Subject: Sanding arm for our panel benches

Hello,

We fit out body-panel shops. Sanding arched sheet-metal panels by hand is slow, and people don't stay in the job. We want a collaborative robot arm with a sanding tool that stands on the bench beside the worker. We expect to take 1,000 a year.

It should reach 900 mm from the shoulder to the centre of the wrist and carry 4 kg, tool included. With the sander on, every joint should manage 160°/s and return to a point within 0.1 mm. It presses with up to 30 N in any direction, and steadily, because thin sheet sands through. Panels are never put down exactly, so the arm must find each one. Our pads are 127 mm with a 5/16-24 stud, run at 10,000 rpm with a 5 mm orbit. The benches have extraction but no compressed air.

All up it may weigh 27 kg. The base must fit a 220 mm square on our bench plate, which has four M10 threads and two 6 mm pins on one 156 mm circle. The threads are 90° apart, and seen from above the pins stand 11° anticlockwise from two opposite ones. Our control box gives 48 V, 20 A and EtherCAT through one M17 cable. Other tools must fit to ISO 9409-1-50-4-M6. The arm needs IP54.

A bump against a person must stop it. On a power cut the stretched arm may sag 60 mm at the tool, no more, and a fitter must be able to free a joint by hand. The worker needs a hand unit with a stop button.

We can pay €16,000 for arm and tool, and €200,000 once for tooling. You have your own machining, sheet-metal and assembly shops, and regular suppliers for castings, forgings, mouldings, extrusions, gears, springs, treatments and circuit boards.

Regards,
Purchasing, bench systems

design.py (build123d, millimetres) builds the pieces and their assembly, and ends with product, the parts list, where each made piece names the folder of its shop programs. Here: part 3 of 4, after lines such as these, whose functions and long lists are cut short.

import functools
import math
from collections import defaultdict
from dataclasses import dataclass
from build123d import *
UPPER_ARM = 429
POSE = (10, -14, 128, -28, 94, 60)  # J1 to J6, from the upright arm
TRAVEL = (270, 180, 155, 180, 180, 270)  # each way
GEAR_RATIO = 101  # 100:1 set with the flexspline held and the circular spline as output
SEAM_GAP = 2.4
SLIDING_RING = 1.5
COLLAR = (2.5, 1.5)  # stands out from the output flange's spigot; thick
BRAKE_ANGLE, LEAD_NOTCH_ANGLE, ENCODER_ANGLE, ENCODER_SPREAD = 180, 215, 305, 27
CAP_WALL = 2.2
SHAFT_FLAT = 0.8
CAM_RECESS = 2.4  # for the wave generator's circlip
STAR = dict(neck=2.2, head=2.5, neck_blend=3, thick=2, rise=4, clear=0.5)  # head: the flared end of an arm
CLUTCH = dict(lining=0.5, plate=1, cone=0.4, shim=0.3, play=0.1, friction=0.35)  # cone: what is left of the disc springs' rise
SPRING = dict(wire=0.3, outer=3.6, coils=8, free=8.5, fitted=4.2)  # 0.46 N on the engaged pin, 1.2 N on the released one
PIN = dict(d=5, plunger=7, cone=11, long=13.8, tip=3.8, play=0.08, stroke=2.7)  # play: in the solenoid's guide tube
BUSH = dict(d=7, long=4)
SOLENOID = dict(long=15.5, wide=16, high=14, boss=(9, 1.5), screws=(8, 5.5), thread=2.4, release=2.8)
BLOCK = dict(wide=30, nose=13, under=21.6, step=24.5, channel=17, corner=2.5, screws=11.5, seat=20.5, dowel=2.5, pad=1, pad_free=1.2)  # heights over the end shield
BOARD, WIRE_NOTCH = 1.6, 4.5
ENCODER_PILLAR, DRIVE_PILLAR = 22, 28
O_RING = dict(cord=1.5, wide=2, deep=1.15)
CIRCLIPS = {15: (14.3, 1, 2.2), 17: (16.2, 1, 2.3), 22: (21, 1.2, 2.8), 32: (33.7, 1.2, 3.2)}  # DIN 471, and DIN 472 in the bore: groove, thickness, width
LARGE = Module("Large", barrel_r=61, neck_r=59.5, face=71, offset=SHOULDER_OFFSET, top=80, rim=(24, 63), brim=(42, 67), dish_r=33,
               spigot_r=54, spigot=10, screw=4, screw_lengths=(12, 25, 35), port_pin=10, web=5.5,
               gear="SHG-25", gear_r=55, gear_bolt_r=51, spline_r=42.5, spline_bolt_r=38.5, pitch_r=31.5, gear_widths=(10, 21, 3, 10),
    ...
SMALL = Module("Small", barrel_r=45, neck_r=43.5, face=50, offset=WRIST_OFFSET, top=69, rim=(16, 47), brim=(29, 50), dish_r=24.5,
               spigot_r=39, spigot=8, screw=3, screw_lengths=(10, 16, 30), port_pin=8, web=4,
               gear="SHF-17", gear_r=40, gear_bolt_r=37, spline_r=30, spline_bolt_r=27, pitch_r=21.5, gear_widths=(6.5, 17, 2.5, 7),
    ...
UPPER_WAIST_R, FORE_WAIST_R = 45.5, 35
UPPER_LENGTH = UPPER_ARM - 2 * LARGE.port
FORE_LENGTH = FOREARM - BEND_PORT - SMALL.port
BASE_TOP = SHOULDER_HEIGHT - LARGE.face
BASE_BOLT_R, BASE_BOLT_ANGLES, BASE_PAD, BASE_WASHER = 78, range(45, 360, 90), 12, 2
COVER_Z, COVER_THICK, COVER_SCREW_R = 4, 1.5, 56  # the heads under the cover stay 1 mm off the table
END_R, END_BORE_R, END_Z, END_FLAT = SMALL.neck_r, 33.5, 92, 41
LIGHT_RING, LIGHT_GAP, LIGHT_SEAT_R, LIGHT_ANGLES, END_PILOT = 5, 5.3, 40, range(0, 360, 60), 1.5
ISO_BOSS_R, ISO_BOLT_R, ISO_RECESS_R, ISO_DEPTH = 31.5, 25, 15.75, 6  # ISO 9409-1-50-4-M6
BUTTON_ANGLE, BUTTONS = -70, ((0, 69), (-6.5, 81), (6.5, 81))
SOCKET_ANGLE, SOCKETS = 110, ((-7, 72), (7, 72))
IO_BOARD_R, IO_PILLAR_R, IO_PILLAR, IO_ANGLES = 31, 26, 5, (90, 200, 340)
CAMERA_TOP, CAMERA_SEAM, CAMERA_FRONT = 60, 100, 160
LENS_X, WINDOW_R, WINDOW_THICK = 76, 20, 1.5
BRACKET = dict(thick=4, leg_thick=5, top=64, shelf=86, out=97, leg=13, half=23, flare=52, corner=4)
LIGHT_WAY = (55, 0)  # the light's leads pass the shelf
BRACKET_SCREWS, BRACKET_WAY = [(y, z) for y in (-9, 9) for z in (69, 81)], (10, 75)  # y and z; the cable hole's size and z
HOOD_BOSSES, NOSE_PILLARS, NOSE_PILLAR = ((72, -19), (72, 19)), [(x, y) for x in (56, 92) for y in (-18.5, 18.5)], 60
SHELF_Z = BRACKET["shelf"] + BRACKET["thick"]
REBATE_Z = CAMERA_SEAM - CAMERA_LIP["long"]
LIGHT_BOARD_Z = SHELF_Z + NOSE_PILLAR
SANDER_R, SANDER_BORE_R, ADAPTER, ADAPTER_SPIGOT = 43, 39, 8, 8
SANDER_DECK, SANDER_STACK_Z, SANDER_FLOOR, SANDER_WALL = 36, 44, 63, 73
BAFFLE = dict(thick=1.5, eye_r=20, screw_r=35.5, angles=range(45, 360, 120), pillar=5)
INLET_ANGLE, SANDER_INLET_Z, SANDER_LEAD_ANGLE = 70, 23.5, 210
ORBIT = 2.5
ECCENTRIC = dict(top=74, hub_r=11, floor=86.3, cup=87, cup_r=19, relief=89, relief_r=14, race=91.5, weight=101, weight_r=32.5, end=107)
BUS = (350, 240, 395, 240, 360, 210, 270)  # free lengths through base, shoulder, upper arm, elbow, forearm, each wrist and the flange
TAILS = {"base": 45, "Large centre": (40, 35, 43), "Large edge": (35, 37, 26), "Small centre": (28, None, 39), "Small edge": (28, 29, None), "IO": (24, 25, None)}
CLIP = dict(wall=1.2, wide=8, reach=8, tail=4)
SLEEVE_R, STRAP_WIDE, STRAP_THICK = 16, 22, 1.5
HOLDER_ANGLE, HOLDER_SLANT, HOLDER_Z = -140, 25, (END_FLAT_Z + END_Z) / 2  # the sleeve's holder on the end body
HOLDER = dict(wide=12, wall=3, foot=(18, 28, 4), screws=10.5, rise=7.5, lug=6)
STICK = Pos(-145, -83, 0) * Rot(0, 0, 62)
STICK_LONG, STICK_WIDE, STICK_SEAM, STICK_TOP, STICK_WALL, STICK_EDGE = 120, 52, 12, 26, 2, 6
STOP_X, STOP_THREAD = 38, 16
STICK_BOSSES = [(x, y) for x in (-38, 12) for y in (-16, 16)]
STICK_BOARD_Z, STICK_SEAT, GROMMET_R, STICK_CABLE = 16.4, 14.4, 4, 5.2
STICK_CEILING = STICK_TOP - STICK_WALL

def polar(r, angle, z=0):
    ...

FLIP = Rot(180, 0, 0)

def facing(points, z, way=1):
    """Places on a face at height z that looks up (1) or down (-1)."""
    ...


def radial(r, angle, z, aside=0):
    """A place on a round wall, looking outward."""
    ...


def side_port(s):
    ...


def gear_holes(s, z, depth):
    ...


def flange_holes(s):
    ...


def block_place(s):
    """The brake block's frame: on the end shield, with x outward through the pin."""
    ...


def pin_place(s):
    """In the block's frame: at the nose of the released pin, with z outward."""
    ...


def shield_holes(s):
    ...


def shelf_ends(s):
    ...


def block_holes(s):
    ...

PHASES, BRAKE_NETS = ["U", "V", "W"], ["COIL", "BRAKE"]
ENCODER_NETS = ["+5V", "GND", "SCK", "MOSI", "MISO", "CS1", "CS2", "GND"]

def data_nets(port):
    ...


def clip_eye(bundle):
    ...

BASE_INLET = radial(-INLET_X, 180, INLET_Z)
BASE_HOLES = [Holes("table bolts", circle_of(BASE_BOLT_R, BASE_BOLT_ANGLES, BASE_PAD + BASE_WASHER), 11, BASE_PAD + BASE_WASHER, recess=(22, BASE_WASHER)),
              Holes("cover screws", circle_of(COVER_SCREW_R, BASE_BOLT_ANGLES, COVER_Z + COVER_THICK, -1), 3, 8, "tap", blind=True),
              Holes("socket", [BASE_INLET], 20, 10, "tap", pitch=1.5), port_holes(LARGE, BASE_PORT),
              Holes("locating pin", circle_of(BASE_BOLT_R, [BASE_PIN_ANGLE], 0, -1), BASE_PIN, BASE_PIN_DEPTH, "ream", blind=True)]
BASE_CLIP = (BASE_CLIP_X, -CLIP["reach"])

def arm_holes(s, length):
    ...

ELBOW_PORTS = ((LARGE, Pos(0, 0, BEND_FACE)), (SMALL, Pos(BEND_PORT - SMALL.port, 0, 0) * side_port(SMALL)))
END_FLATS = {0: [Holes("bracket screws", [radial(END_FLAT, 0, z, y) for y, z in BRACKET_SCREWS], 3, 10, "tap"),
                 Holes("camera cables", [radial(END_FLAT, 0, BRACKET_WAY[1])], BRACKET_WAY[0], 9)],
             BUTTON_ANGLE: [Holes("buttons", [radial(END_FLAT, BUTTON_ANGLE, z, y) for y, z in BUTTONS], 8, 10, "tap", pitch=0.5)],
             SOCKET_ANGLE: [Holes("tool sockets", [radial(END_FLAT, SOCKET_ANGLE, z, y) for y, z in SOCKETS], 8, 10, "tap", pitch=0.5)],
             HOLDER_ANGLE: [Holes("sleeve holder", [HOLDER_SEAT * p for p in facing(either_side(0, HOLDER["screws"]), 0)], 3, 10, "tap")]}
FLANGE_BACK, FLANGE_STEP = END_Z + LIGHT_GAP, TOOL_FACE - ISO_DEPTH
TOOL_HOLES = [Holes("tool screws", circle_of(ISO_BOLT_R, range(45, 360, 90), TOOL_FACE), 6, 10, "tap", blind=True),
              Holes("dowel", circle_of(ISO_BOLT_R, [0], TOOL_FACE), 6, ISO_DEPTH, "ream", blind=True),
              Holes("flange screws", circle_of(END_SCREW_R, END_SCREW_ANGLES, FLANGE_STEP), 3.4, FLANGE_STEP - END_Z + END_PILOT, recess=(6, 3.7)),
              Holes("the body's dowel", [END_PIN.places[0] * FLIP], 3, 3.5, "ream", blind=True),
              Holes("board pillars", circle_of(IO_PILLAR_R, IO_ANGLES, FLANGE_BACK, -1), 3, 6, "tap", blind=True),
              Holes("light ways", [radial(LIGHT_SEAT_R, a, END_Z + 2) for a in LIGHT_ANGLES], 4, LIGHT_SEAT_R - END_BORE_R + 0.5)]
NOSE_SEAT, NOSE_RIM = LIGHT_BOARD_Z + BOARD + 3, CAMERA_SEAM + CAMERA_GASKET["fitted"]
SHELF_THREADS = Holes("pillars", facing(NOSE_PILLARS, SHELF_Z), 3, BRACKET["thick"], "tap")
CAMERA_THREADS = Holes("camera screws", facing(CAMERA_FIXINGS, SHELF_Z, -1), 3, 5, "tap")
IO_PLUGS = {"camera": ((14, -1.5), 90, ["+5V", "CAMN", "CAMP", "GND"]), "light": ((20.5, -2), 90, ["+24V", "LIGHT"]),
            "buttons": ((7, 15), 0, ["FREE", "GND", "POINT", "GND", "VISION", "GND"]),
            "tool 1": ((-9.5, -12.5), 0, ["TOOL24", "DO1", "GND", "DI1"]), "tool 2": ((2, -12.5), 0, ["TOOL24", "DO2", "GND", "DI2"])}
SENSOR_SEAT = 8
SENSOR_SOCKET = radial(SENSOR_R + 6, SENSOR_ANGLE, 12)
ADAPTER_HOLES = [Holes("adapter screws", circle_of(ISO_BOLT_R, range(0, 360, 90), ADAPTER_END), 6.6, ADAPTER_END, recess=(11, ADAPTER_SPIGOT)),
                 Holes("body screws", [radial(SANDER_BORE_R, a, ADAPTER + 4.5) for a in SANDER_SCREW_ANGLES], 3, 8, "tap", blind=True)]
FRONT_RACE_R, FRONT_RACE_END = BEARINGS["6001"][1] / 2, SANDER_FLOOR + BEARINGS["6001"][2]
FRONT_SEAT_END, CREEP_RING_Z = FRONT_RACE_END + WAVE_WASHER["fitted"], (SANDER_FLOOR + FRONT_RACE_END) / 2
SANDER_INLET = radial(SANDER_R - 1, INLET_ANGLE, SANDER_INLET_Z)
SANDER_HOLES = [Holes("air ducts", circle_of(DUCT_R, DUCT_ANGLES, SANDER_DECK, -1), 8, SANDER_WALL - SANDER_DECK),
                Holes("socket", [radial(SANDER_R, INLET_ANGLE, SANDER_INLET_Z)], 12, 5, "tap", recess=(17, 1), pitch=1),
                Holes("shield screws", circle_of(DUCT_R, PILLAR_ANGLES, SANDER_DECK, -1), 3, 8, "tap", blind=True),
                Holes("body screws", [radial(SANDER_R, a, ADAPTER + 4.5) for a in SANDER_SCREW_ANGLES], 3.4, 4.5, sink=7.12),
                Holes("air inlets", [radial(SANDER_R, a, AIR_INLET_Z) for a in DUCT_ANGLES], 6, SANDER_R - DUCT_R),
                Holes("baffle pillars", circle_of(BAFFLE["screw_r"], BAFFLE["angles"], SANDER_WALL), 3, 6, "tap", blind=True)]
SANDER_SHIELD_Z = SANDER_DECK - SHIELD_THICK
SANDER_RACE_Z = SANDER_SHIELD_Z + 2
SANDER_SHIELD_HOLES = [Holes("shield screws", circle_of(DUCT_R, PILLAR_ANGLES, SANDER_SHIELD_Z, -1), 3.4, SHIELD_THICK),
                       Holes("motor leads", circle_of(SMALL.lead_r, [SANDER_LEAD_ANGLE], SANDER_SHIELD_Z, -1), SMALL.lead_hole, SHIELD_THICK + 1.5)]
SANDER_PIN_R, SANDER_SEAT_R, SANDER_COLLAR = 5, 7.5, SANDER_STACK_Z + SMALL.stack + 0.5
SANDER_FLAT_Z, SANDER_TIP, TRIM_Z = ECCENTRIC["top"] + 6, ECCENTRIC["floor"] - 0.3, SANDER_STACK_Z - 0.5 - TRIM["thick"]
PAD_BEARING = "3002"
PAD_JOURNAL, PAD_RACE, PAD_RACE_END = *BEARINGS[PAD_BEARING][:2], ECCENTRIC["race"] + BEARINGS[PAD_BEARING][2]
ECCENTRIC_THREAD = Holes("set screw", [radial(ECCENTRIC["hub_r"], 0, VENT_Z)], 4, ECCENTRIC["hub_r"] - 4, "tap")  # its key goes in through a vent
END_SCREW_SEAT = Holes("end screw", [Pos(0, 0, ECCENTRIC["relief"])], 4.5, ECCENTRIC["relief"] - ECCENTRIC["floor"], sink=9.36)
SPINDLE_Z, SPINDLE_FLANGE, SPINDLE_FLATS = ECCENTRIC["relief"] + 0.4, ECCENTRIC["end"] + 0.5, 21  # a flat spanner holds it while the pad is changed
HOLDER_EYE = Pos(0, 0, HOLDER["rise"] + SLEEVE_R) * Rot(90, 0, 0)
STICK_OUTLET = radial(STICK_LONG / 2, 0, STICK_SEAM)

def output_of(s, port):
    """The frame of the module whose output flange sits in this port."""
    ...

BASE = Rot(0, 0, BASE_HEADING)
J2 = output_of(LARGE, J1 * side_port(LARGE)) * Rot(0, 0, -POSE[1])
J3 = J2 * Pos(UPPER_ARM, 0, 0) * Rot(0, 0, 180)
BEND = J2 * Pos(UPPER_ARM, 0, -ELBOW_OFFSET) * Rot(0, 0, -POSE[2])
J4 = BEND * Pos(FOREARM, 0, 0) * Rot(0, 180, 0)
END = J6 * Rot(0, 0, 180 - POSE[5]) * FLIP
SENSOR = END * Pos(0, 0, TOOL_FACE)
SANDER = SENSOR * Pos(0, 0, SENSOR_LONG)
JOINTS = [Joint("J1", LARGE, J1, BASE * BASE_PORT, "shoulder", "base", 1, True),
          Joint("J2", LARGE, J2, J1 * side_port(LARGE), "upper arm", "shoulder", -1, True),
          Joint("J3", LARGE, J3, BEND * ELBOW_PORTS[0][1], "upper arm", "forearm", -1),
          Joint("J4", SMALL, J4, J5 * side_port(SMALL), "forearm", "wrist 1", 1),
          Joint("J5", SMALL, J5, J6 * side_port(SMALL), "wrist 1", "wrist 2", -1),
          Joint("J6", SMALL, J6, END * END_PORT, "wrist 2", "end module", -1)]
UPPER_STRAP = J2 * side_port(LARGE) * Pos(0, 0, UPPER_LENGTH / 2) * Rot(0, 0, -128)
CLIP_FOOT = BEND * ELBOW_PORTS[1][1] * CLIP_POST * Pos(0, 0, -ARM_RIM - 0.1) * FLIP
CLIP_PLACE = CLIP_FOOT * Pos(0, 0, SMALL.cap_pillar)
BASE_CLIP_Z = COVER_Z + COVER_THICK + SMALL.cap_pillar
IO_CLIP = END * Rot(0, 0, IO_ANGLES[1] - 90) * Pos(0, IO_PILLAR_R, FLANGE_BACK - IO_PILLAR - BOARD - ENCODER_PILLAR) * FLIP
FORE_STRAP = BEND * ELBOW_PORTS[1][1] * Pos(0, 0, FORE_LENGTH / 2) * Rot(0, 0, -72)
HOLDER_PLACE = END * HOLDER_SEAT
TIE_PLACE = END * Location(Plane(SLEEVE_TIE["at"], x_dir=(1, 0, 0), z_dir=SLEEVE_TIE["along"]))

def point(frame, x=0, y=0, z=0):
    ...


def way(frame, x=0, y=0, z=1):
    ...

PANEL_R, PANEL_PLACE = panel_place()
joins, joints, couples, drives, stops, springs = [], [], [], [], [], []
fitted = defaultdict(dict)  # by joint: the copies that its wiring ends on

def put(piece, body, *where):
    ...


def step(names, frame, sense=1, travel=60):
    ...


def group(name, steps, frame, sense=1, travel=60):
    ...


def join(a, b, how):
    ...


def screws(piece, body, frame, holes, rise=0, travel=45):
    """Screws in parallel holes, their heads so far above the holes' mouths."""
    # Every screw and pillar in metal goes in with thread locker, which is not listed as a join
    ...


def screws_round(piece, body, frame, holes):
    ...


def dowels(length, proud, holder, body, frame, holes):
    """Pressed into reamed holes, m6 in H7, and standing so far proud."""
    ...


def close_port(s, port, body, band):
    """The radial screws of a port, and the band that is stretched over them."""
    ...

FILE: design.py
def bearing(size, at, shaft, shaft_body, seat, seat_body, shaft_fit="press", seat_fit="glue"):
    inner, outer = put(f"Bearing {size} inner", shaft_body, at), put(f"Bearing {size} outer", seat_body, at)
    for ring, mate, fit in ((inner, shaft, shaft_fit), (outer, seat, seat_fit)):
        if fit:
            join(ring, mate, fit)
    return inner + outer


def hinge(name, on, moves, frame, sense=1, **more):
    joints.append({"name": name, "type": "hinge", "on": on, "moves": moves, "at": point(frame), "axis": way(frame, z=sense), **more})


def brake_unit(j):
    """Block, bush, solenoid and pin, built on the bench; the unit is slid in under the magnet rings and set down on its dowels."""
    s, fixed, sliding = j.size, j.housing, f"{j.name} brake pin"
    at = j.frame * block_place(s)
    axis, (bolts, small_bolts, *_) = at * pin_place(s), block_holes(s)
    block, pad = put(f"{s.name} brake block", fixed, at), put(f"{s.name} gap pad", fixed, at * Pos(sum(shelf_ends(s)) / 2, 0, DRIVE_PILLAR - BLOCK["pad"]))
    bush, solenoid, spring = put("Brake bush", fixed, axis), put("Brake solenoid", fixed, axis), put("Brake spring", fixed, axis * Pos(0, 0, PIN["long"]))
    pin = put("Brake pin", sliding, axis)
    steps = [{"put": block}, step(bush, axis, -1, 15), *group(f"{j.name} solenoid", [{"put": solenoid}, step(spring, axis, -1, 25), step(pin, axis, -1, 25)], axis, travel=25),
             screws("Screw M2x12", fixed, at, small_bolts, -small_bolts.recess[1]), step(pad, at, travel=10)]
    join(bush, block, "press")
    join(pad, block, "glue")
    joints.append({"name": f"{j.name} brake", "type": "slide", "on": fixed, "moves": sliding, "at": point(axis), "axis": way(axis, z=-1), "range": [0, PIN["stroke"]]})
    stops.extend([{"joint": f"{j.name} brake", "at": 0, "between": pin + solenoid}, {"joint": f"{j.name} brake", "at": PIN["stroke"], "between": pin + bush}])
    springs.append({"copy": spring[0], "from": [fixed, point(axis, z=PIN["long"] + SPRING["fitted"])], "to": [sliding, point(axis, z=PIN["long"])]})
    fitted[j.name].update(solenoid=solenoid[0])
    path = [[round(length * v, 3) for v in way(at, *move)] for move, length in (((0, 0, 1), BLOCK["dowel"] + 0.25), ((1, 0, 0), 4.5), ((0, 0, 1), 60))]
    return [{"group": f"{j.name} brake", "steps": steps}, {"put": [f"@{j.name} brake"], "path": path}, screws("Screw M3x25", fixed, at, bolts, -bolts.recess[1])]

def joint_module(j):
    """Builds one joint on the bench; gives its group."""
    s, at, out, fixed, turning, k = j.size, j.frame, output_of(j.size, j.port), j.housing, f"{j.name} rotor", JOINTS.index(j)
    holes = shield_holes(s)

    def own(piece, body=fixed, z=0, frame=at):
        return put(f"{s.name} {piece}", body, frame * Pos(0, 0, z))

    housing, shell, stator, shield = own("housing"), own("motor shell"), own("stator", z=s.stack_z), own("end shield")
    shaft, rotor, seal = own("motor shaft", turning), own("rotor", turning, s.stack_z), own("shaft seal", z=s.shell_z)
    grommet = put(f"{s.name} lead grommet", fixed, at * holes["motor leads"].places[0])
    armature = [{"put": shaft}, step(rotor, at), step(bearing(s.bearing, at * Pos(0, 0, s.shell_z + 1), shaft, turning, shell, fixed), at, -1),
                step(bearing(s.bearing, at * Pos(0, 0, s.rear_race_z), shaft, turning, shield, fixed, seat_fit=None), at)]
    motor = [{"put": shell}, step(stator, at), *group(f"{j.name} armature", armature, at, travel=110), step(own("wave washer", z=s.rear_race_z + s.race), at),
             *group(f"{j.name} shield", [{"put": shield}, step(grommet, at), *dowels(6, BLOCK["dowel"], shield, fixed, at, holes["block dowels"])], at),
             screws("Screw M3x12", fixed, at, holes["shield screws"]), step(seal, at, -1), step(own("shell O-ring", z=s.shell_z + O_RING["deep"] / 2), at, -1)]

    flexspline, cam, spline = own("flexspline"), own("wave generator", turning), own("circular spline", j.output, frame=out)
    gear = flexspline + cam + spline + own("roller inner ring", j.output, frame=out) + own("roller outer ring")
    circlip = put(f"Circlip {2 * s.seat_r:g}", turning, at * Pos(0, 0, s.cam_z + CAM_RECESS - CIRCLIPS[2 * s.seat_r][1]))
    flange, tube = own("output flange", j.output, frame=out), own("cable tube", j.output, frame=out)
    inner_seal = own("inner seal", j.output, frame=out * Pos(0, 0, s.inner_seal_z) * FLIP)  # keeps the gear's grease out of the hollow shaft
    output = [{"put": flange}, step(inner_seal, at), step(tube, at, -1, 130), step(own("output O-ring", j.output, s.spline_z + 0.65, out), at, travel=130),
              *dowels(s.port_pin, COLLAR[0], flange, j.output, out, flange_holes(s)[2])]

    star, hub, nut = own("brake star", f"{j.name} brake star", s.star_z), own("encoder hub", turning), own("encoder nut", j.output, frame=out)
    plates = [own("pressure plate", turning, z) for z in (s.plate_z, s.hub_z - CLUTCH["plate"])]
    linings = [own("brake lining", turning, s.star_z + z) for z in (-CLUTCH["lining"], STAR["thick"])]
    stack = [own("shim", turning, s.shim_z), *[own("disc spring", turning, s.disc_z + n * s.disc[2]) for n in range(s.discs)], plates[0], linings[0], star, linings[1], plates[1]]
    motor_ring, output_ring = own("motor encoder ring", turning, s.rings_z), own("output encoder ring", j.output, s.rings_z, out)
    tube_bearing = bearing(s.tube_bearing, at * Pos(0, 0, s.tube_race_z), tube, j.output, hub, turning, "glue")  # retaining compound is wicked under the inner ring once the clutch is set
    encoder, drive = own("encoder board", z=s.encoder_z, frame=at * Rot(0, 0, ENCODER_ANGLE)), own("drive board", z=s.drive_z)
    cap_pillars = screws(f"Pillar M3x{s.cap_pillar}", fixed, at, holes["pillars"], DRIVE_PILLAR + BOARD)
    steps = [{"put": housing}, *group(f"{j.name} motor", motor, at, -1, 110), step(gear, at, -1), step(circlip, at, -1, 20),
             screws(f"Screw M{s.screw}x{s.screw_lengths[2]}", fixed, at, gear_holes(s, s.roller_z + 1, 0), travel=60),
             *group(f"{j.name} output", output, at, -1, 130), screws(f"Screw M{s.screw}x{s.screw_lengths[1]}", j.output, out, flange_holes(s)[0]),
             *[step(piece, at) for piece in stack], *group(f"{j.name} hub", [{"put": hub}, step(tube_bearing, at), step(motor_ring, at)], at),
             *group(f"{j.name} nut", [{"put": nut}, step(output_ring, at)], at), *brake_unit(j),
             screws(f"Pillar M3x{ENCODER_PILLAR}", fixed, at, holes["encoder pillars"]), step(encoder, at), screws("Screw M3x5", fixed, at, holes["encoder pillars"], ENCODER_PILLAR + BOARD),
             screws(f"Pillar M3x{DRIVE_PILLAR}", fixed, at, holes["pillars"]), step(drive, at), cap_pillars]

    for a, b in ((stator, shell), (rotor, shaft), (tube, flange), *zip(linings, plates), (motor_ring, hub), (output_ring, nut)):
        join(a, b, "glue")
    for a, b in ((cam, shaft), (seal, shell), (inner_seal, flange)):
        join(a, b, "press")
    hinge(j.name, *((j.output, fixed) if j.carried else (fixed, j.output)), at * Pos(0, 0, (s.roller_z + s.hat_z) / 2), j.sense, range=[-TRAVEL[k] - POSE[k], TRAVEL[k] - POSE[k]])
    hinge(turning, fixed, turning, at * Pos(0, 0, s.stack_z), j.sense)
    # 290 N let the clutch slip at 2.65 N m, 270 at the joint; in the wrist 120 N, 0.84 and 85 N m. It is set on the bench by the choice of the shim.
    hinge(f"{j.name} clutch", turning, f"{j.name} brake star", at * Pos(0, 0, s.star_z), j.sense, holds_by=linings[0] + star)
    couples.append({"follows": turning, "drive": j.name, "ratio": -GEAR_RATIO if j.carried else GEAR_RATIO, "between": cam + (flexspline if j.carried else spline), "unit": True})
    drives.append({"joint": j.name, "by": stator + rotor, "rated": s.torques[0], "peak": s.torques[1], "speed": s.speed, "brake": True})
    fitted[j.name].update(stator=stator[0], encoder=encoder[0], drive=drive[0], pillar=cap_pillars["put"][0])
    return {"group": j.name, "steps": steps}


def close_joint(j):
    s = j.size
    bushing = put("Elbow bushing" if j.name == "J3" else f"{s.name} bushing", j.housing, j.frame * Pos(0, 0, s.drive_z + BOARD))
    fitted[j.name].update(bushing=bushing[0])
    return [{"put": bushing, "in_place": "opened"}, step(put(f"{s.name} cap ring", j.housing, j.frame), j.frame), step(put(f"{s.name} cap", j.housing, j.frame), j.frame),
            screws("Screw M3x8", j.housing, j.frame, shield_holes(s)["pillars"], s.well_z + CAP_WALL - s.deck, 15)]


def close_base():
    """The cover with its seal, and on it the clip that holds the bus under J1. It goes on before the base is bolted down."""
    def own(piece, z, at=(0, 0), turn=Location()):
        return put(piece, "base", BASE * Pos(*at, z) * turn)

    cover, seal = own("Base cover", COVER_Z), own("Cover seal", COVER_Z + COVER_THICK)
    clip = own("Large cable clip", BASE_CLIP_Z, BASE_CLIP)
    steps = [{"put": cover}, step(seal, BASE), step(own(f"Pillar M3x{SMALL.cap_pillar}", BASE_CLIP_Z, BASE_CLIP, FLIP), BASE), step(own("Screw M3x5", COVER_Z, BASE_CLIP, FLIP), BASE, -1),
             step(clip, BASE), step(own("Nut M3", BASE_CLIP_Z + 2 * CLIP["wall"], BASE_CLIP), BASE)]
    join(seal, cover, "glue")
    return [*group("base cover", steps, BASE, -1), screws("Screw M3x8", "base", BASE, BASE_HOLES[1], COVER_THICK)]


def end_module():
    body = "end module"

    def own(piece, at=Location()):
        return put(piece, body, END * at)

    plate, ring = own("Tool flange"), own("Light ring", Pos(0, 0, FLANGE_BACK - LIGHT_RING))
    pillars = TOOL_HOLES[4]
    board_screws = [END * p * Pos(0, 0, IO_PILLAR + BOARD) for p in pillars.places]
    post = put(f"Pillar M3x{ENCODER_PILLAR}", body, board_screws.pop(1))  # carries the clip that holds the bus
    flange = [{"put": plate}, *dowels(6, 3, plate, body, END, TOOL_HOLES[3]), step(ring, END, -1), screws(f"Pillar M3x{IO_PILLAR}", body, END, pillars),
              step(own("IO board", Pos(0, 0, FLANGE_BACK - IO_PILLAR) * FLIP), END, -1), step(put("Screw M3x5", body, *board_screws) + post, END, -1),
              step(put("Small cable clip", body, IO_CLIP), IO_CLIP), step(put("Screw M3x8", body, IO_CLIP * Pos(0, 0, 2 * CLIP["wall"])), IO_CLIP)]
    nose, window = own("Camera nose"), own("Camera window", Pos(LENS_X, 0, CAMERA_FRONT - WINDOW_THICK))
    hood, gasket = own("Camera hood"), own("Camera gasket", Pos(0, 0, REBATE_Z))
    join(ring, plate, "glue")  # bedded in clear silicone, which also fills the gap to the end body
    join(window, nose, "glue")
    join(gasket, hood, "glue")
    return [{"put": own("End body")}, screws("Teach button", body, END, END_FLATS[BUTTON_ANGLE][0]), screws("Tool socket", body, END, END_FLATS[SOCKET_ANGLE][0]),
            *group("tool flange", flange, END), screws("Screw M3x20", body, END, TOOL_HOLES[2], -TOOL_HOLES[2].recess[1]),
            step(own("Bracket gasket"), END * radial(0, 0, 0)), step(own("Camera bracket"), END * radial(0, 0, 0)), screws("Screw M3x10", body, END, END_FLATS[0][0], BRACKET["leg_thick"]),
            step(own("Camera"), END), screws("Screw M3x8", body, END, CAMERA_THREADS, BRACKET["thick"]), screws(f"Pillar M3x{NOSE_PILLAR}", body, END, SHELF_THREADS),
            step(hood, END, -1), step(put("Tapping screw 2.9x13", body, *[END * p for p in facing(HOOD_BOSSES, SHELF_Z)]), END), step(gasket, END, travel=70),
            step(own("Light board", Pos(LENS_X, 0, LIGHT_BOARD_Z)), END), step(nose, END, travel=70), step(window, END),
            screws("Screw M3x10", body, END, SHELF_THREADS, NOSE_SEAT - SHELF_Z),
            step(put("Sleeve holder", body, HOLDER_PLACE), HOLDER_PLACE), screws("Screw M3x10", body, END, END_FLATS[HOLDER_ANGLE][0], HOLDER["foot"][2])]


def sander():
    """The steps that build the sander on the bench, and those that fit its pad."""
    fixed, turning, orbit = "end module", "sander rotor", SANDER * Pos(ORBIT, 0, 0)

    def own(piece, body=fixed, z=0):
        return put(piece, body, SANDER * Pos(0, 0, z))

    case, shield, stator = own("Sander body"), own("Sander shield"), own("Sander stator", z=SANDER_STACK_Z)
    shaft, rotor, eccentric = own("Sander shaft", turning), own("Sander rotor", turning, SANDER_STACK_Z), own("Eccentric", turning)
    spindle, pad, disc = (put(piece, "pad", orbit) for piece in ("Pad spindle", "Sanding pad", "Abrasive disc"))
    trim, fan, posts = own("Trim weight", turning, TRIM_Z), own("Sander fan", turning), SANDER_HOLES[5]
    # The 6901 locates the shaft and takes the sanding force. The 6001 floats on a wave washer, which loads both, and an O-ring keeps it from creeping.
    armature = [{"put": shaft}, step(rotor, SANDER, -1), step(trim, SANDER, -1), step(bearing("6901", SANDER * Pos(0, 0, SANDER_RACE_Z), shaft, turning, shield, fixed), SANDER, -1),
                step(bearing("6001", SANDER * Pos(0, 0, SANDER_FLOOR), shaft, turning, case, fixed, seat_fit=None), SANDER)]
    cover = [{"put": shield}, step(put("Small lead grommet", fixed, SANDER * SANDER_SHIELD_HOLES[1].places[0]), SANDER, -1)]
    cartridge = [{"put": spindle}, step(bearing(PAD_BEARING, orbit * Pos(0, 0, ECCENTRIC["race"]), spindle, "pad", eccentric, turning), SANDER, -1),
                 step(put(f"Circlip {PAD_JOURNAL}", "pad", orbit * Pos(0, 0, ECCENTRIC["race"] - CIRCLIPS[PAD_JOURNAL][1])), SANDER, -1, 10)]
    steps = [{"put": case}, {"put": own("Sander O-ring", z=CREEP_RING_Z), "in_place": "opened"}, step(own("Sander wave washer", z=FRONT_RACE_END), SANDER, -1, 70),
             step(stator, SANDER, -1, 70), *group("sander armature", armature, SANDER, -1, 100), *group("sander shield", cover, SANDER, -1),
             screws("Screw M3x12", fixed, SANDER, SANDER_SHIELD_HOLES[0]), step(put("Sander socket", fixed, SANDER * SANDER_INLET), SANDER * SANDER_INLET),
             screws(f"Pillar M3x{BAFFLE['pillar']}", fixed, SANDER, posts), step(own("Fan baffle", z=SANDER_WALL + BAFFLE["pillar"]), SANDER),
             screws("Screw M3x5", fixed, SANDER, posts, BAFFLE["pillar"] + BAFFLE["thick"]),
             *group("eccentric", [{"put": eccentric}, step(fan, SANDER, -1, 20)], SANDER), screws("Sunk screw M4x12", turning, SANDER, END_SCREW_SEAT, -0.2),
             screws("Set screw M4x8", turning, SANDER, ECCENTRIC_THREAD, SANDER_PIN_R - SHAFT_FLAT + 8 - ECCENTRIC["hub_r"]),
             *group("pad spindle", cartridge, SANDER), step(put(f"Circlip {PAD_RACE}", turning, orbit * Pos(0, 0, PAD_RACE_END)), SANDER, travel=15), step(own("Shroud"), SANDER)]
    for a, b in ((stator, case), (rotor, shaft), (trim, shaft), (fan, eccentric), (disc, pad)):
        join(a, b, "glue")
    hinge("sander", fixed, turning, SANDER * Pos(0, 0, SANDER_FLOOR))
    hinge("pad", turning, "pad", orbit * Pos(0, 0, SPINDLE_Z))
    drives.append({"joint": "sander", "by": stator + rotor, "rated": 0.14, "peak": 0.42, "speed": 60000})
    return steps, [step(pad, SANDER, travel=20), step(disc, SANDER, travel=20)]


def hand_stick():
    def own(piece, *where):
        return put(piece, "base", *[STICK * at for at in where or [Location()]])

    stop = Pos(STOP_X, 0, STICK_TOP)
    return [{"put": own("Stick top")}, step(own("Stop switch", stop) + own("Stop head", stop), STICK), step(own("Stop nut", Pos(STOP_X, 0, STICK_CEILING)), STICK, -1),
            step(own("Key mat"), STICK, -1), step(own("Stick board", Pos(0, 0, STICK_BOARD_Z)), STICK, -1), step(own("Stick grommet", STICK_OUTLET), STICK, -1),
            step(own("Stick bottom"), STICK, -1), step(own("Tapping screw 2.9x9.5", *facing(STICK_BOSSES, STICK_SEAT, -1)), STICK, -1)]


def build_order():
    j1, j2, j3, j4, j5, j6 = JOINTS
    module = {j.name: joint_module(j) for j in JOINTS}
    upper, elbow, fore, wrist = J2 * side_port(LARGE), J3 * side_port(LARGE), BEND * ELBOW_PORTS[1][1], J4 * side_port(SMALL)

    def seam(j):
        return close_port(j.size, j.port, j.output, "seam band")

    def sliding_ring(j):
        return step(put(f"{j.size.name} sliding ring", j.output, j.port * Pos(0, 0, SEAM_GAP - SLIDING_RING)), j.port, 1 if j.carried else -1)

    def link(piece, s, length, at):
        tube = put(piece, piece.lower(), at)
        return [{"put": tube}, *dowels(s.port_pin, COLLAR[0], tube, piece.lower(), at, arm_holes(s, length)[1])]

    clip = ((f"Pillar M3x{SMALL.cap_pillar}", CLIP_FOOT), ("Small cable clip", CLIP_PLACE), ("Screw M3x8", CLIP_PLACE * Pos(0, 0, 2 * CLIP["wall"])))
    forearm = [*link("Forearm", SMALL, FORE_LENGTH, fore), *[step(put(piece, "forearm", at), at, travel=10) for piece, at in clip]]
    order = [{"put": put("Base", "base", BASE)}, step(put("Base socket", "base", BASE * BASE_INLET), BASE * BASE_INLET), *close_base(),
             screws("Washer M10", "base", BASE, BASE_HOLES[0], -BASE_WASHER, BASE_TOP), screws("Table bolt", "base", BASE, BASE_HOLES[0], travel=BASE_TOP + BASE_PAD)]
    for j in (j1, j2):
        order += [sliding_ring(j), module[j.name], step(["@" + j.name], j.port), *seam(j)]
    order += [*group("upper arm", link("Upper arm", LARGE, UPPER_LENGTH, upper), upper), *close_port(LARGE, upper, "upper arm", "link band"),
              module["J3"], step(["@J3"], upper), *close_port(LARGE, elbow, "upper arm", "link band"),
              sliding_ring(j3), step(put("Elbow", "forearm", BEND), BEND, -1), *seam(j3),
              *group("forearm", forearm, fore), *close_port(SMALL, fore, "forearm", "link band"),
              module["J4"], step(["@J4"], fore), *close_port(SMALL, wrist, "forearm", "link band")]
    for j, following in ((j4, j5), (j5, j6)):
        order += [sliding_ring(j), module[following.name], step(["@" + following.name], j.port, -1), *seam(j)]
    order += [sliding_ring(j6), *group("end module", end_module(), END), *seam(j6)]
    for j in JOINTS:
        order += close_joint(j)
    bench, pad = sander()
    order += [*dowels(12, ISO_DEPTH, ["Tool flange-1"], "end module", END, TOOL_HOLES[1]), step(put("Force sensor", "end module", SENSOR), END),
              screws("Screw M6x16", "end module", END, TOOL_HOLES[0], SENSOR_SEAT, 60), step(put("Sander adapter", "end module", SANDER), END),
              screws("Screw M6x16", "end module", SANDER, ADAPTER_HOLES[0], -ADAPTER_SPIGOT), *group("sander", bench, END),
              *screws_round("Sunk screw M3x10", "end module", SANDER, SANDER_HOLES[3]), *pad,
              {"put": put("Upper strap", "upper arm", UPPER_STRAP), "in_place": "wound"}, {"put": put("Forearm strap", "forearm", FORE_STRAP), "in_place": "wound"},
              {"put": put("Sleeve tie", "end module", TIE_PLACE), "in_place": "tied"},
              {"put": put("Panel", "base", PANEL_PLACE), "from": way(PANEL_PLACE, 0, -1, 0), "travel": 400},
              *group("hand stick", hand_stick(), STICK * radial(0, 90, 0), travel=200)]
    joins.extend([["Upper strap-1", "Upper arm-1", "tie"], ["Forearm strap-1", "Forearm-1", "tie"]])  # closed by hook and loop
    return order


# ================================================================ wiring but for the tool's cables
def along(frame, *points):
    return [point(frame, *p) for p in points]


def on_board(copy, ref, **more):
    return {"board": copy, "ref": ref, **more}


def lead(copy, frame, sense=1, by="lead", pitch=1.2, **more):
    return {"on": copy, "by": by, "at": point(frame), "out": way(frame, z=sense), "row": way(frame, 0, 1, 0), "pitch": pitch, **more}


def wires(a, b, nets, size, colours, amps, first=1):
    return [[net, f"{a}.{first + k}", f"{b}.{k + 1}", f"{size} {colour}", amps] for k, (net, colour) in enumerate(zip(nets, colours.split()))]


def harness(name, after, ends, runs, strands, **holds):
    return {"name": name, "after": after, "ends": ends, "holds": holds, "runs": runs, "wires": strands}


def joint_leads(j):
    """Motor, brake and encoders, each round the drive board's rim to its socket."""
    s, at, own, top, large = j.size, j.frame, fitted[j.name], j.size.drive_z + BOARD, j.size is LARGE
    motor = along(at, polar(s.lead_r, s.lead_angle, s.deck + 2), polar(s.board_r - 4, LEAD_NOTCH_ANGLE + 3, s.deck + 14), polar(s.board_r - 1, LEAD_NOTCH_ANGLE, top + 9))
    brake = along(at, polar(s.board_r + 2.5, BRAKE_ANGLE - 30, s.drive_z), polar(s.board_r + 1.5, BRAKE_ANGLE - 30, top + 8))
    encoders = along(at, polar(s.board_r + 2.5, ENCODER_ANGLE, s.drive_z), polar(s.board_r - 2, ENCODER_ANGLE, top + 11))
    coil = at * block_place(s) * pin_place(s) * radial(SOLENOID["wide"] / 2, -90, BUSH["long"] + SOLENOID["long"] - 4)
    return [harness(f"{j.name} motor", own["drive"], {"drive": on_board(own["drive"], "J3", fitted_in_place=True), "motor": lead(own["stator"], at * Rot(0, 0, s.lead_angle) * Pos(s.lead_r, 0, s.coil_top), pitch=2.4 if large else 1.6)},
                    [["motor", s.leads[0], *motor, "drive"]], wires("drive", "motor", PHASES, "AWG18 silicone" if large else "AWG22 flex", "red white black", s.motor[1])),
            harness(f"{j.name} brake", own["drive"], {"drive": on_board(own["drive"], "J4"), "brake": lead(own["solenoid"], coil)},
                    [["brake", s.leads[1], *brake, "drive"]], wires("drive", "brake", BRAKE_NETS, "AWG26 flex", "red blue", 0.2)),
            harness(f"{j.name} encoders", own["drive"], {"drive": on_board(own["drive"], "J5"), "encoders": on_board(own["encoder"], "J1", after=own["encoder"])},
                    [["encoders", s.leads[2], *encoders, "drive"]], wires("drive", "encoders", ENCODER_NETS, "AWG30 flex", "red black yellow green blue orange violet black", 0.1))]


def supply_nets(ways, plus="+48V"):
    return [plus] * (ways // 2) + ["GND"] * (ways // 2)


def bus_section(name, after, start, end, runs, ways, plus="+48V", **holds):
    """A supply of 5 A a wire, and three twisted pairs on a plug of their own: EtherCAT each way, and the camera's 100BASE-T1.
    It is made and tested on the bench; its plugs pass the cable tubes one behind the other. start, end: the ends, runs and holds at each board."""
    (first, first_runs, first_holds), (last, last_runs, last_holds) = start("in"), end("out")
    from_board = "data in" in first
    power, data, before = ("supply in", "data in", 0) if from_board else ("socket", "socket", ways)
    supply = [[">".join(dict.fromkeys(nets)), f"{power}.{k}", f"supply out.{k}", SUPPLY_WIRE[ways] + (" black" if nets[0] == "GND" else " red"), 5]
              for k, nets in enumerate(zip(supply_nets(ways, plus), supply_nets(ways)), 1)]
    cores = [[">".join(dict.fromkeys((data_nets("B" if from_board else "A")[pin - 1], data_nets("A")[to - 1]))), str(before + pin), str(to), colour, 0.02]
             for pin, (to, colour) in enumerate(zip((3, 4, 1, 2, 5, 6) if from_board else range(1, 7), "yellow orange white blue green grey".split()), 1)]
    pairs = [{"kind": TWISTED_PAIR, "d": 1.2, "from": data, "to": "data out", "cores": cores[k:k + 2]} for k in (0, 2, 4)]
    return {**harness(name, after, {**first, **last}, first_runs + runs + last_runs, supply, **first_holds, **last_holds, **holds), "cables": pairs}


SUPPLY_WIRE = {8: "AWG22 silicone", 4: "AWG22 PTFE flex"}  # both fine-stranded; the thin one turns under the wrists' low caps
TWISTED_PAIR = "2x0.05 twisted pair robot cable"  # two fine-stranded 0.6 mm cores in FEP, without a jacket


def bus():
    """The daisy chain from the base's socket to the IO board; it enters every board by EtherCAT port A (J6) and leaves by port B (J7).
    It crosses each joint in its cable tube, in a slack PTFE spiral wrap that keeps the wires off the metal, and is held on both sides: by the bushing in the drive board, and by a tie or clip.
    A loose turn beyond the tube shares the twist, which is 1000 degrees a metre at most (J6) where the pairs bear 1500.
    Along the two long links it lies in a braid."""
    j1, j2, j3, j4, j5, j6 = JOINTS

    def tails(supply, data, hold, lengths):
        """Both plugs of one end, each with its run from the hold."""
        def end(side):
            ends = {f"supply {side}": supply, f"data {side}": data[side]}
            return ends, [[side, long, name] for name, long in zip(ends, (lengths[0], lengths[1 + (side == "in")]))], {side: hold}
        return end

    def ports(j, **more):
        return {"out": on_board(fitted[j.name]["drive"], "J6", keyed="marked IN", **more), "in": on_board(fitted[j.name]["drive"], "J7", keyed="marked OUT")}

    def centre(j, **more):
        own, s = fitted[j.name], j.size
        bushing = {"by": own["bushing"], "at": point(j.frame, z=s.drive_z + BOARD / 2), "along": way(j.frame), "after": own["bushing"]}
        return tails(on_board(own["drive"], "J8" if j is j3 else "J1", keyed="either way round", **more), ports(j, **more), bushing, TAILS[f"{s.name} centre"])

    def edge(j):
        own, s = fitted[j.name], j.size
        tie = {"tie": own["pillar"], "at": point(j.frame, s.pillar_r + 3.5, 6.2, s.drive_z + BOARD + 7), "along": way(j.frame)}
        return tails(on_board(own["drive"], "J2", keyed="either way round"), ports(j), tie, TAILS[f"{s.name} edge"])

    def tube(j):
        return along(j.frame, (0, 0, j.size.recess - 4), (0, 0, 0))

    def notch(j):
        return point(j.frame, *polar(j.size.board_r, j.size.bus_angle, j.size.encoder_z - 4))

    def clip(copy, frame, bundle):
        return {"by": copy, "at": point(frame, 0, *clip_eye(bundle)), "along": way(frame, 1, 0, 0), "after": copy}

    def socket(side):
        end = lead("Base socket-1", BASE * BASE_INLET * Pos(0, 0, -9), -1, pitch=1)
        return {"socket": end}, [[side, TAILS["base"], "socket"]], {side: clip("Large cable clip-1", BASE * Pos(*BASE_CLIP, BASE_CLIP_Z), "Large")}

    elbow_clip, io_clip = clip("Small cable clip-1", CLIP_PLACE, "Small"), {**clip("Small cable clip-2", IO_CLIP, "Small"), "after": "@tool flange"}
    io = tails(on_board("IO board-1", "J1"), {"out": on_board("IO board-1", "J7")}, io_clip, TAILS["IO"])
    def wrapped(*via):
        return {"via": list(via), "cover": "white spiral"}

    def port_turn(j):
        """Round the axis of the side port, between its mouth and the motor."""
        s = j.size
        return along(j.frame * radial((s.shell_r + s.port - s.spigot / 2) / 2, 0, 0), *[polar(s.spigot_r / 2, a) for a in (-20, -80, -140)])

    base_turn = along(BASE, polar(20, -110, 24), polar(34, -30, 26), polar(36, 40, 31), polar(34, 110, 38), polar(20, 170, 47))
    end_turn = along(END, polar(3, 0, 62), polar(16, 100, 70), polar(26, 50, 64), polar(27, -10, 62), polar(25, -70, 62), polar(21, -115, 64))
    return [bus_section("Base bus", "@base cover", socket, centre(j1, after="@J1"), [wrapped("in", BUS[0], *base_turn, *tube(j1), "out")], 8),
            bus_section("Shoulder bus", "@J2", edge(j1), centre(j2), [wrapped("in", BUS[1], notch(j1), *port_turn(j1)[::-1], *tube(j2), "out")], 8),
            bus_section("Upper arm bus", "@J3", edge(j2), edge(j3), [{"via": ["in", BUS[2], notch(j2), point(J2, UPPER_ARM / 2, 0, 15), notch(j3), "out"], "cover": "braid"}], 8),
            bus_section("Forearm bus", "@J4", centre(j3), edge(j4), [wrapped("in", BUS[3], *tube(j3)[::-1], "elbow"), {"via": ["elbow", BUS[4], point(J4, SMALL.port), notch(j4), "out"], "cover": "braid"}],
                        4, "WRIST", elbow=elbow_clip),
            *[bus_section(f"Wrist bus {k}", "@" + b.name, centre(a), edge(b), [wrapped("in", BUS[5], *tube(a)[::-1], *port_turn(b), notch(b), "out")], 4) for k, a, b in ((1, j4, j5), (2, j5, j6))],
            bus_section("Flange bus", "Small sliding ring-3", centre(j6), io, [wrapped("in", BUS[6], *tube(j6)[::-1], *end_turn, "out")], 4)]


def end_leads():
    def io(name):
        return on_board("IO board-1", f"J{list(IO_PLUGS).index(name) + 2}", keyed=f"marked {name}", fitted_in_place=name != "light")

    def nets(name):
        return IO_PLUGS[name][2]

    buttons = {f"button {k}": lead(f"Teach button-{k}", END * p * Pos(0, 0, -8), -1, "solder", 2.5, after="Teach button-1") for k, p in enumerate(END_FLATS[BUTTON_ANGLE][0].places, 1)}
    way_out = along(END, (END_BORE_R, 0, BRACKET_WAY[1]), (END_R + 3, 0, BRACKET_WAY[1]))
    return [harness("Buttons", "@tool flange", {"io": io("buttons"), **buttons}, [["io", 9, "fork"], *[["fork", 15, name] for name in buttons]],
                    [w for k, name in enumerate(buttons) for w in wires("io", name, nets("buttons")[2 * k:2 * k + 2], "AWG28 flex", "white black", 0.01, 2 * k + 1)],
                    fork={"at": point(END, *polar(22, BUTTON_ANGLE, 76)), "along": way(END, *polar(1, BUTTON_ANGLE)), "body": "end module"}),
            *[harness(f"Tool socket {k}", "@tool flange", {"io": io(f"tool {k}"), "socket": lead(f"Tool socket-{3 - k}", END * p * Pos(0, 0, -8), -1, pitch=1.5)},
                      [["io", 30, "socket"]], wires("io", "socket", nets(f"tool {k}"), "AWG24 flex", "brown white blue black", 1.5)) for k, p in enumerate(END_FLATS[SOCKET_ANGLE][0].places[::-1], 1)],
            harness("Camera", "Camera-1", {"io": io("camera"), "camera": lead("Camera-1", END * Pos(LENS_X, 0, SHELF_Z), -1, "JST GH 4")},
                    [{"via": ["io", 75, *way_out, "camera"], "cover": "twisted"}], wires("io", "camera", nets("camera"), "AWG28 flex", "red white green black", 0.4)),
            harness("Camera light", "Light board-1", {"io": io("light"), "light": on_board("Light board-1", "J1")},
                    [["io", 120, *way_out, *along(END, (58, 8, 80), (LIGHT_WAY[0], LIGHT_WAY[1], SHELF_Z)), "light"]], wires("io", "light", nets("light"), "AWG28 flex", "red blue", 0.04))]

def tool_leads():
    """The sander's motor leads, and the cables of sander and sensor, which go on in the sleeve to the control box."""
    motor = lead("Sander stator-1", SANDER * Rot(0, 0, SANDER_LEAD_ANGLE) * Pos(SMALL.lead_r, 0, SANDER_STACK_Z - SMALL.coil), -1, pitch=1.8)
    thermistor = [[f"NTC{k}", f"motor.{len(PHASES) + k}", f"socket.{len(PHASES) + k}", "AWG28 PTFE yellow", 0.01] for k in (1, 2)]
    result = [harness("Sander motor", "Sander socket-1", {"motor": motor, "socket": lead("Sander socket-1", SANDER * SANDER_INLET * Pos(0, 0, -5), -1, "solder", 2.5)},
                      [["motor", 75, point(SANDER, *polar(SMALL.lead_r - 2, SANDER_LEAD_ANGLE, SANDER_SHIELD_Z - 5)), "socket"]], wires("motor", "socket", PHASES, "AWG22 silicone", "red white black", 5.5) + thermistor)]
    for name, copy, socket, plug, kind, size, aside, long in TOOL_CABLES:
        ends = {"plug": lead(copy, socket, by=plug), "sleeve": {"by": "open", "body": "end module", "at": point(END, *(Vector(SLEEVE_MOUTH) + Vector(aside, 0, 0))), "out": way(END, *SLEEVE_OUT)}}
        result.append({"name": name, "ends": ends, "runs": [["plug", long, "sleeve"]], "cables": [{"kind": kind, "d": size, "from": "plug", "to": "sleeve"}]})
    return result


STOP_NETS = ["STOP_A1", "STOP_B1", "STOP_A2", "STOP_B2"]  # neighbours belong to different loops, so that a bridge shows as a cross fault
STICK_NETS = ["+24V", "KEYS", "GND", *STOP_NETS]


def stick_leads():
    """The stop switch's two contacts are two loops of their own, apart from the keys' supply; the control box sends different test pulses through each."""
    box = {"by": "open", "at": point(STICK, STICK_LONG / 2 + 80, 25, 3), "out": way(STICK, -1, -0.5, 0)}
    jacket = {"by": "strip", "at": point(STICK * STICK_OUTLET, z=-9), "along": way(STICK * STICK_OUTLET)}
    colours = "red white black yellow orange green blue"
    cores = [[net, str(k), str(k), colour, 0.1] for k, (net, colour) in enumerate(zip(STICK_NETS, colours.split()), 1)]
    cable = harness("Stick cable", "Stick grommet-1", {"board": on_board("Stick board-1", "J1"), "jacket": jacket, "box": box},
                    [["board", 100, *along(STICK, (0, -1, 5), (-10, 3, 6), (-3, 10, 6), (20, 10, 5), (STOP_X + 4, 13, 9)), "jacket"], ["jacket", 8, "grip", 90, "box"]], wires("board", "jacket", STICK_NETS, "AWG26 flex", colours, 0.1),
                    grip={"by": "Stick grommet-1", "at": point(STICK * STICK_OUTLET, z=-1), "along": way(STICK * STICK_OUTLET)})
    return [harness("Stop switch", "Stick board-1", {"board": on_board("Stick board-1", "J2"), "stop": lead("Stop switch-1", STICK * Pos(STOP_X, 0, STICK_TOP - 14), -1, "solder", 3)},
                    [["board", 26, "stop"]], wires("board", "stop", STOP_NETS, "AWG26 flex", "yellow orange green blue", 0.05)),
            {**cable, "cables": [{"kind": "7x0.14 screened cable", "d": STICK_CABLE, "from": "jacket", "to": "box", "cores": cores}]}]


SLEEVE_MOUTH, SLEEVE_OUT, SLEEVE_BIGHT = (120, 27, 175), (-0.3, 0.9, 0.3), [(112, -43, 140), (58, -63, 124), (-6, -64, 99)]
TOOL_CABLES = [("Sander cable", "Sander socket-1", SANDER * SANDER_INLET * Pos(0, 0, 11), "M12 power", "5x0.75 robot cable", 7, 5, 155),
               ("Sensor cable", "Force sensor-1", SENSOR * SENSOR_SOCKET, "M8 4", "4x0.14 screened robot cable", 4, -6, 140)]


def dress_sleeve():
    """The fabric sleeve round the tool's cables, from the sander through the holder on the end body and along both straps to the table."""
    def stretch(body, frame, *points):
        return [[body, p] for p in along(frame, *points)]

    def strap(body, frame, waist):
        return [[body, point(frame, waist + SLEEVE_R), way(frame, z=-1)]]

    return {"d": 2 * SLEEVE_R, "finish": "black fabric", "through": [
        *stretch("end module", END, SLEEVE_MOUTH), ["end module", point(TIE_PLACE), way(TIE_PLACE)], *stretch("end module", END, *SLEEVE_BIGHT),
        ["end module", point(HOLDER_PLACE * HOLDER_EYE), way(HOLDER_PLACE * HOLDER_EYE)],
        *stretch("forearm", BEND, (478, 42, 20), (411, 64, 35)), *strap("forearm", FORE_STRAP, FORE_WAIST_R), *stretch("forearm", BEND, (170, 55, 3), (110, 70, -15), (70, 62, -45)),
        *stretch("upper arm", J2, (345, 62, -165), (288, 55, -110)), *strap("upper arm", UPPER_STRAP, UPPER_WAIST_R), *stretch("upper arm", J2, (93, 72, 18), (-50, 78, 28)),
        *stretch("base", Location(), (-150, 25, 22), (-118, 70, SLEEVE_R + 1), (-95, 140, SLEEVE_R + 1))]}


# ================================================================ pieces
GREY, PALE = "#676863", "#c8c9c8"
CAP_SCREWS = [(2, 12), (3, 5), (3, 8), (3, 10), (3, 12), (3, 16), (3, 20), (3, 25), (3, 30), (4, 25), (4, 35), (6, 16)]
DOWELS = [(3, 6), (3, 8), (4, 10), (6, 12)]
PILLAR_STUDS = {IO_PILLAR: 5, DRIVE_PILLAR: 4.5, SMALL.cap_pillar: 6, ENCODER_PILLAR: 4.5, LARGE.cap_pillar: 6, NOSE_PILLAR: 4}


def threads(*patterns):
    return [{"male": False, "d": h.d, "pitch": h.pitch, "from": point(p, z=-h.recess[1] if h.recess else 0), "to": point(p, z=-h.depth)} for h in patterns for p in h.places]


def stud(d, pitch, start, end):
    return [{"male": True, "d": d, "pitch": pitch, "from": [0, 0, start], "to": [0, 0, end]}]
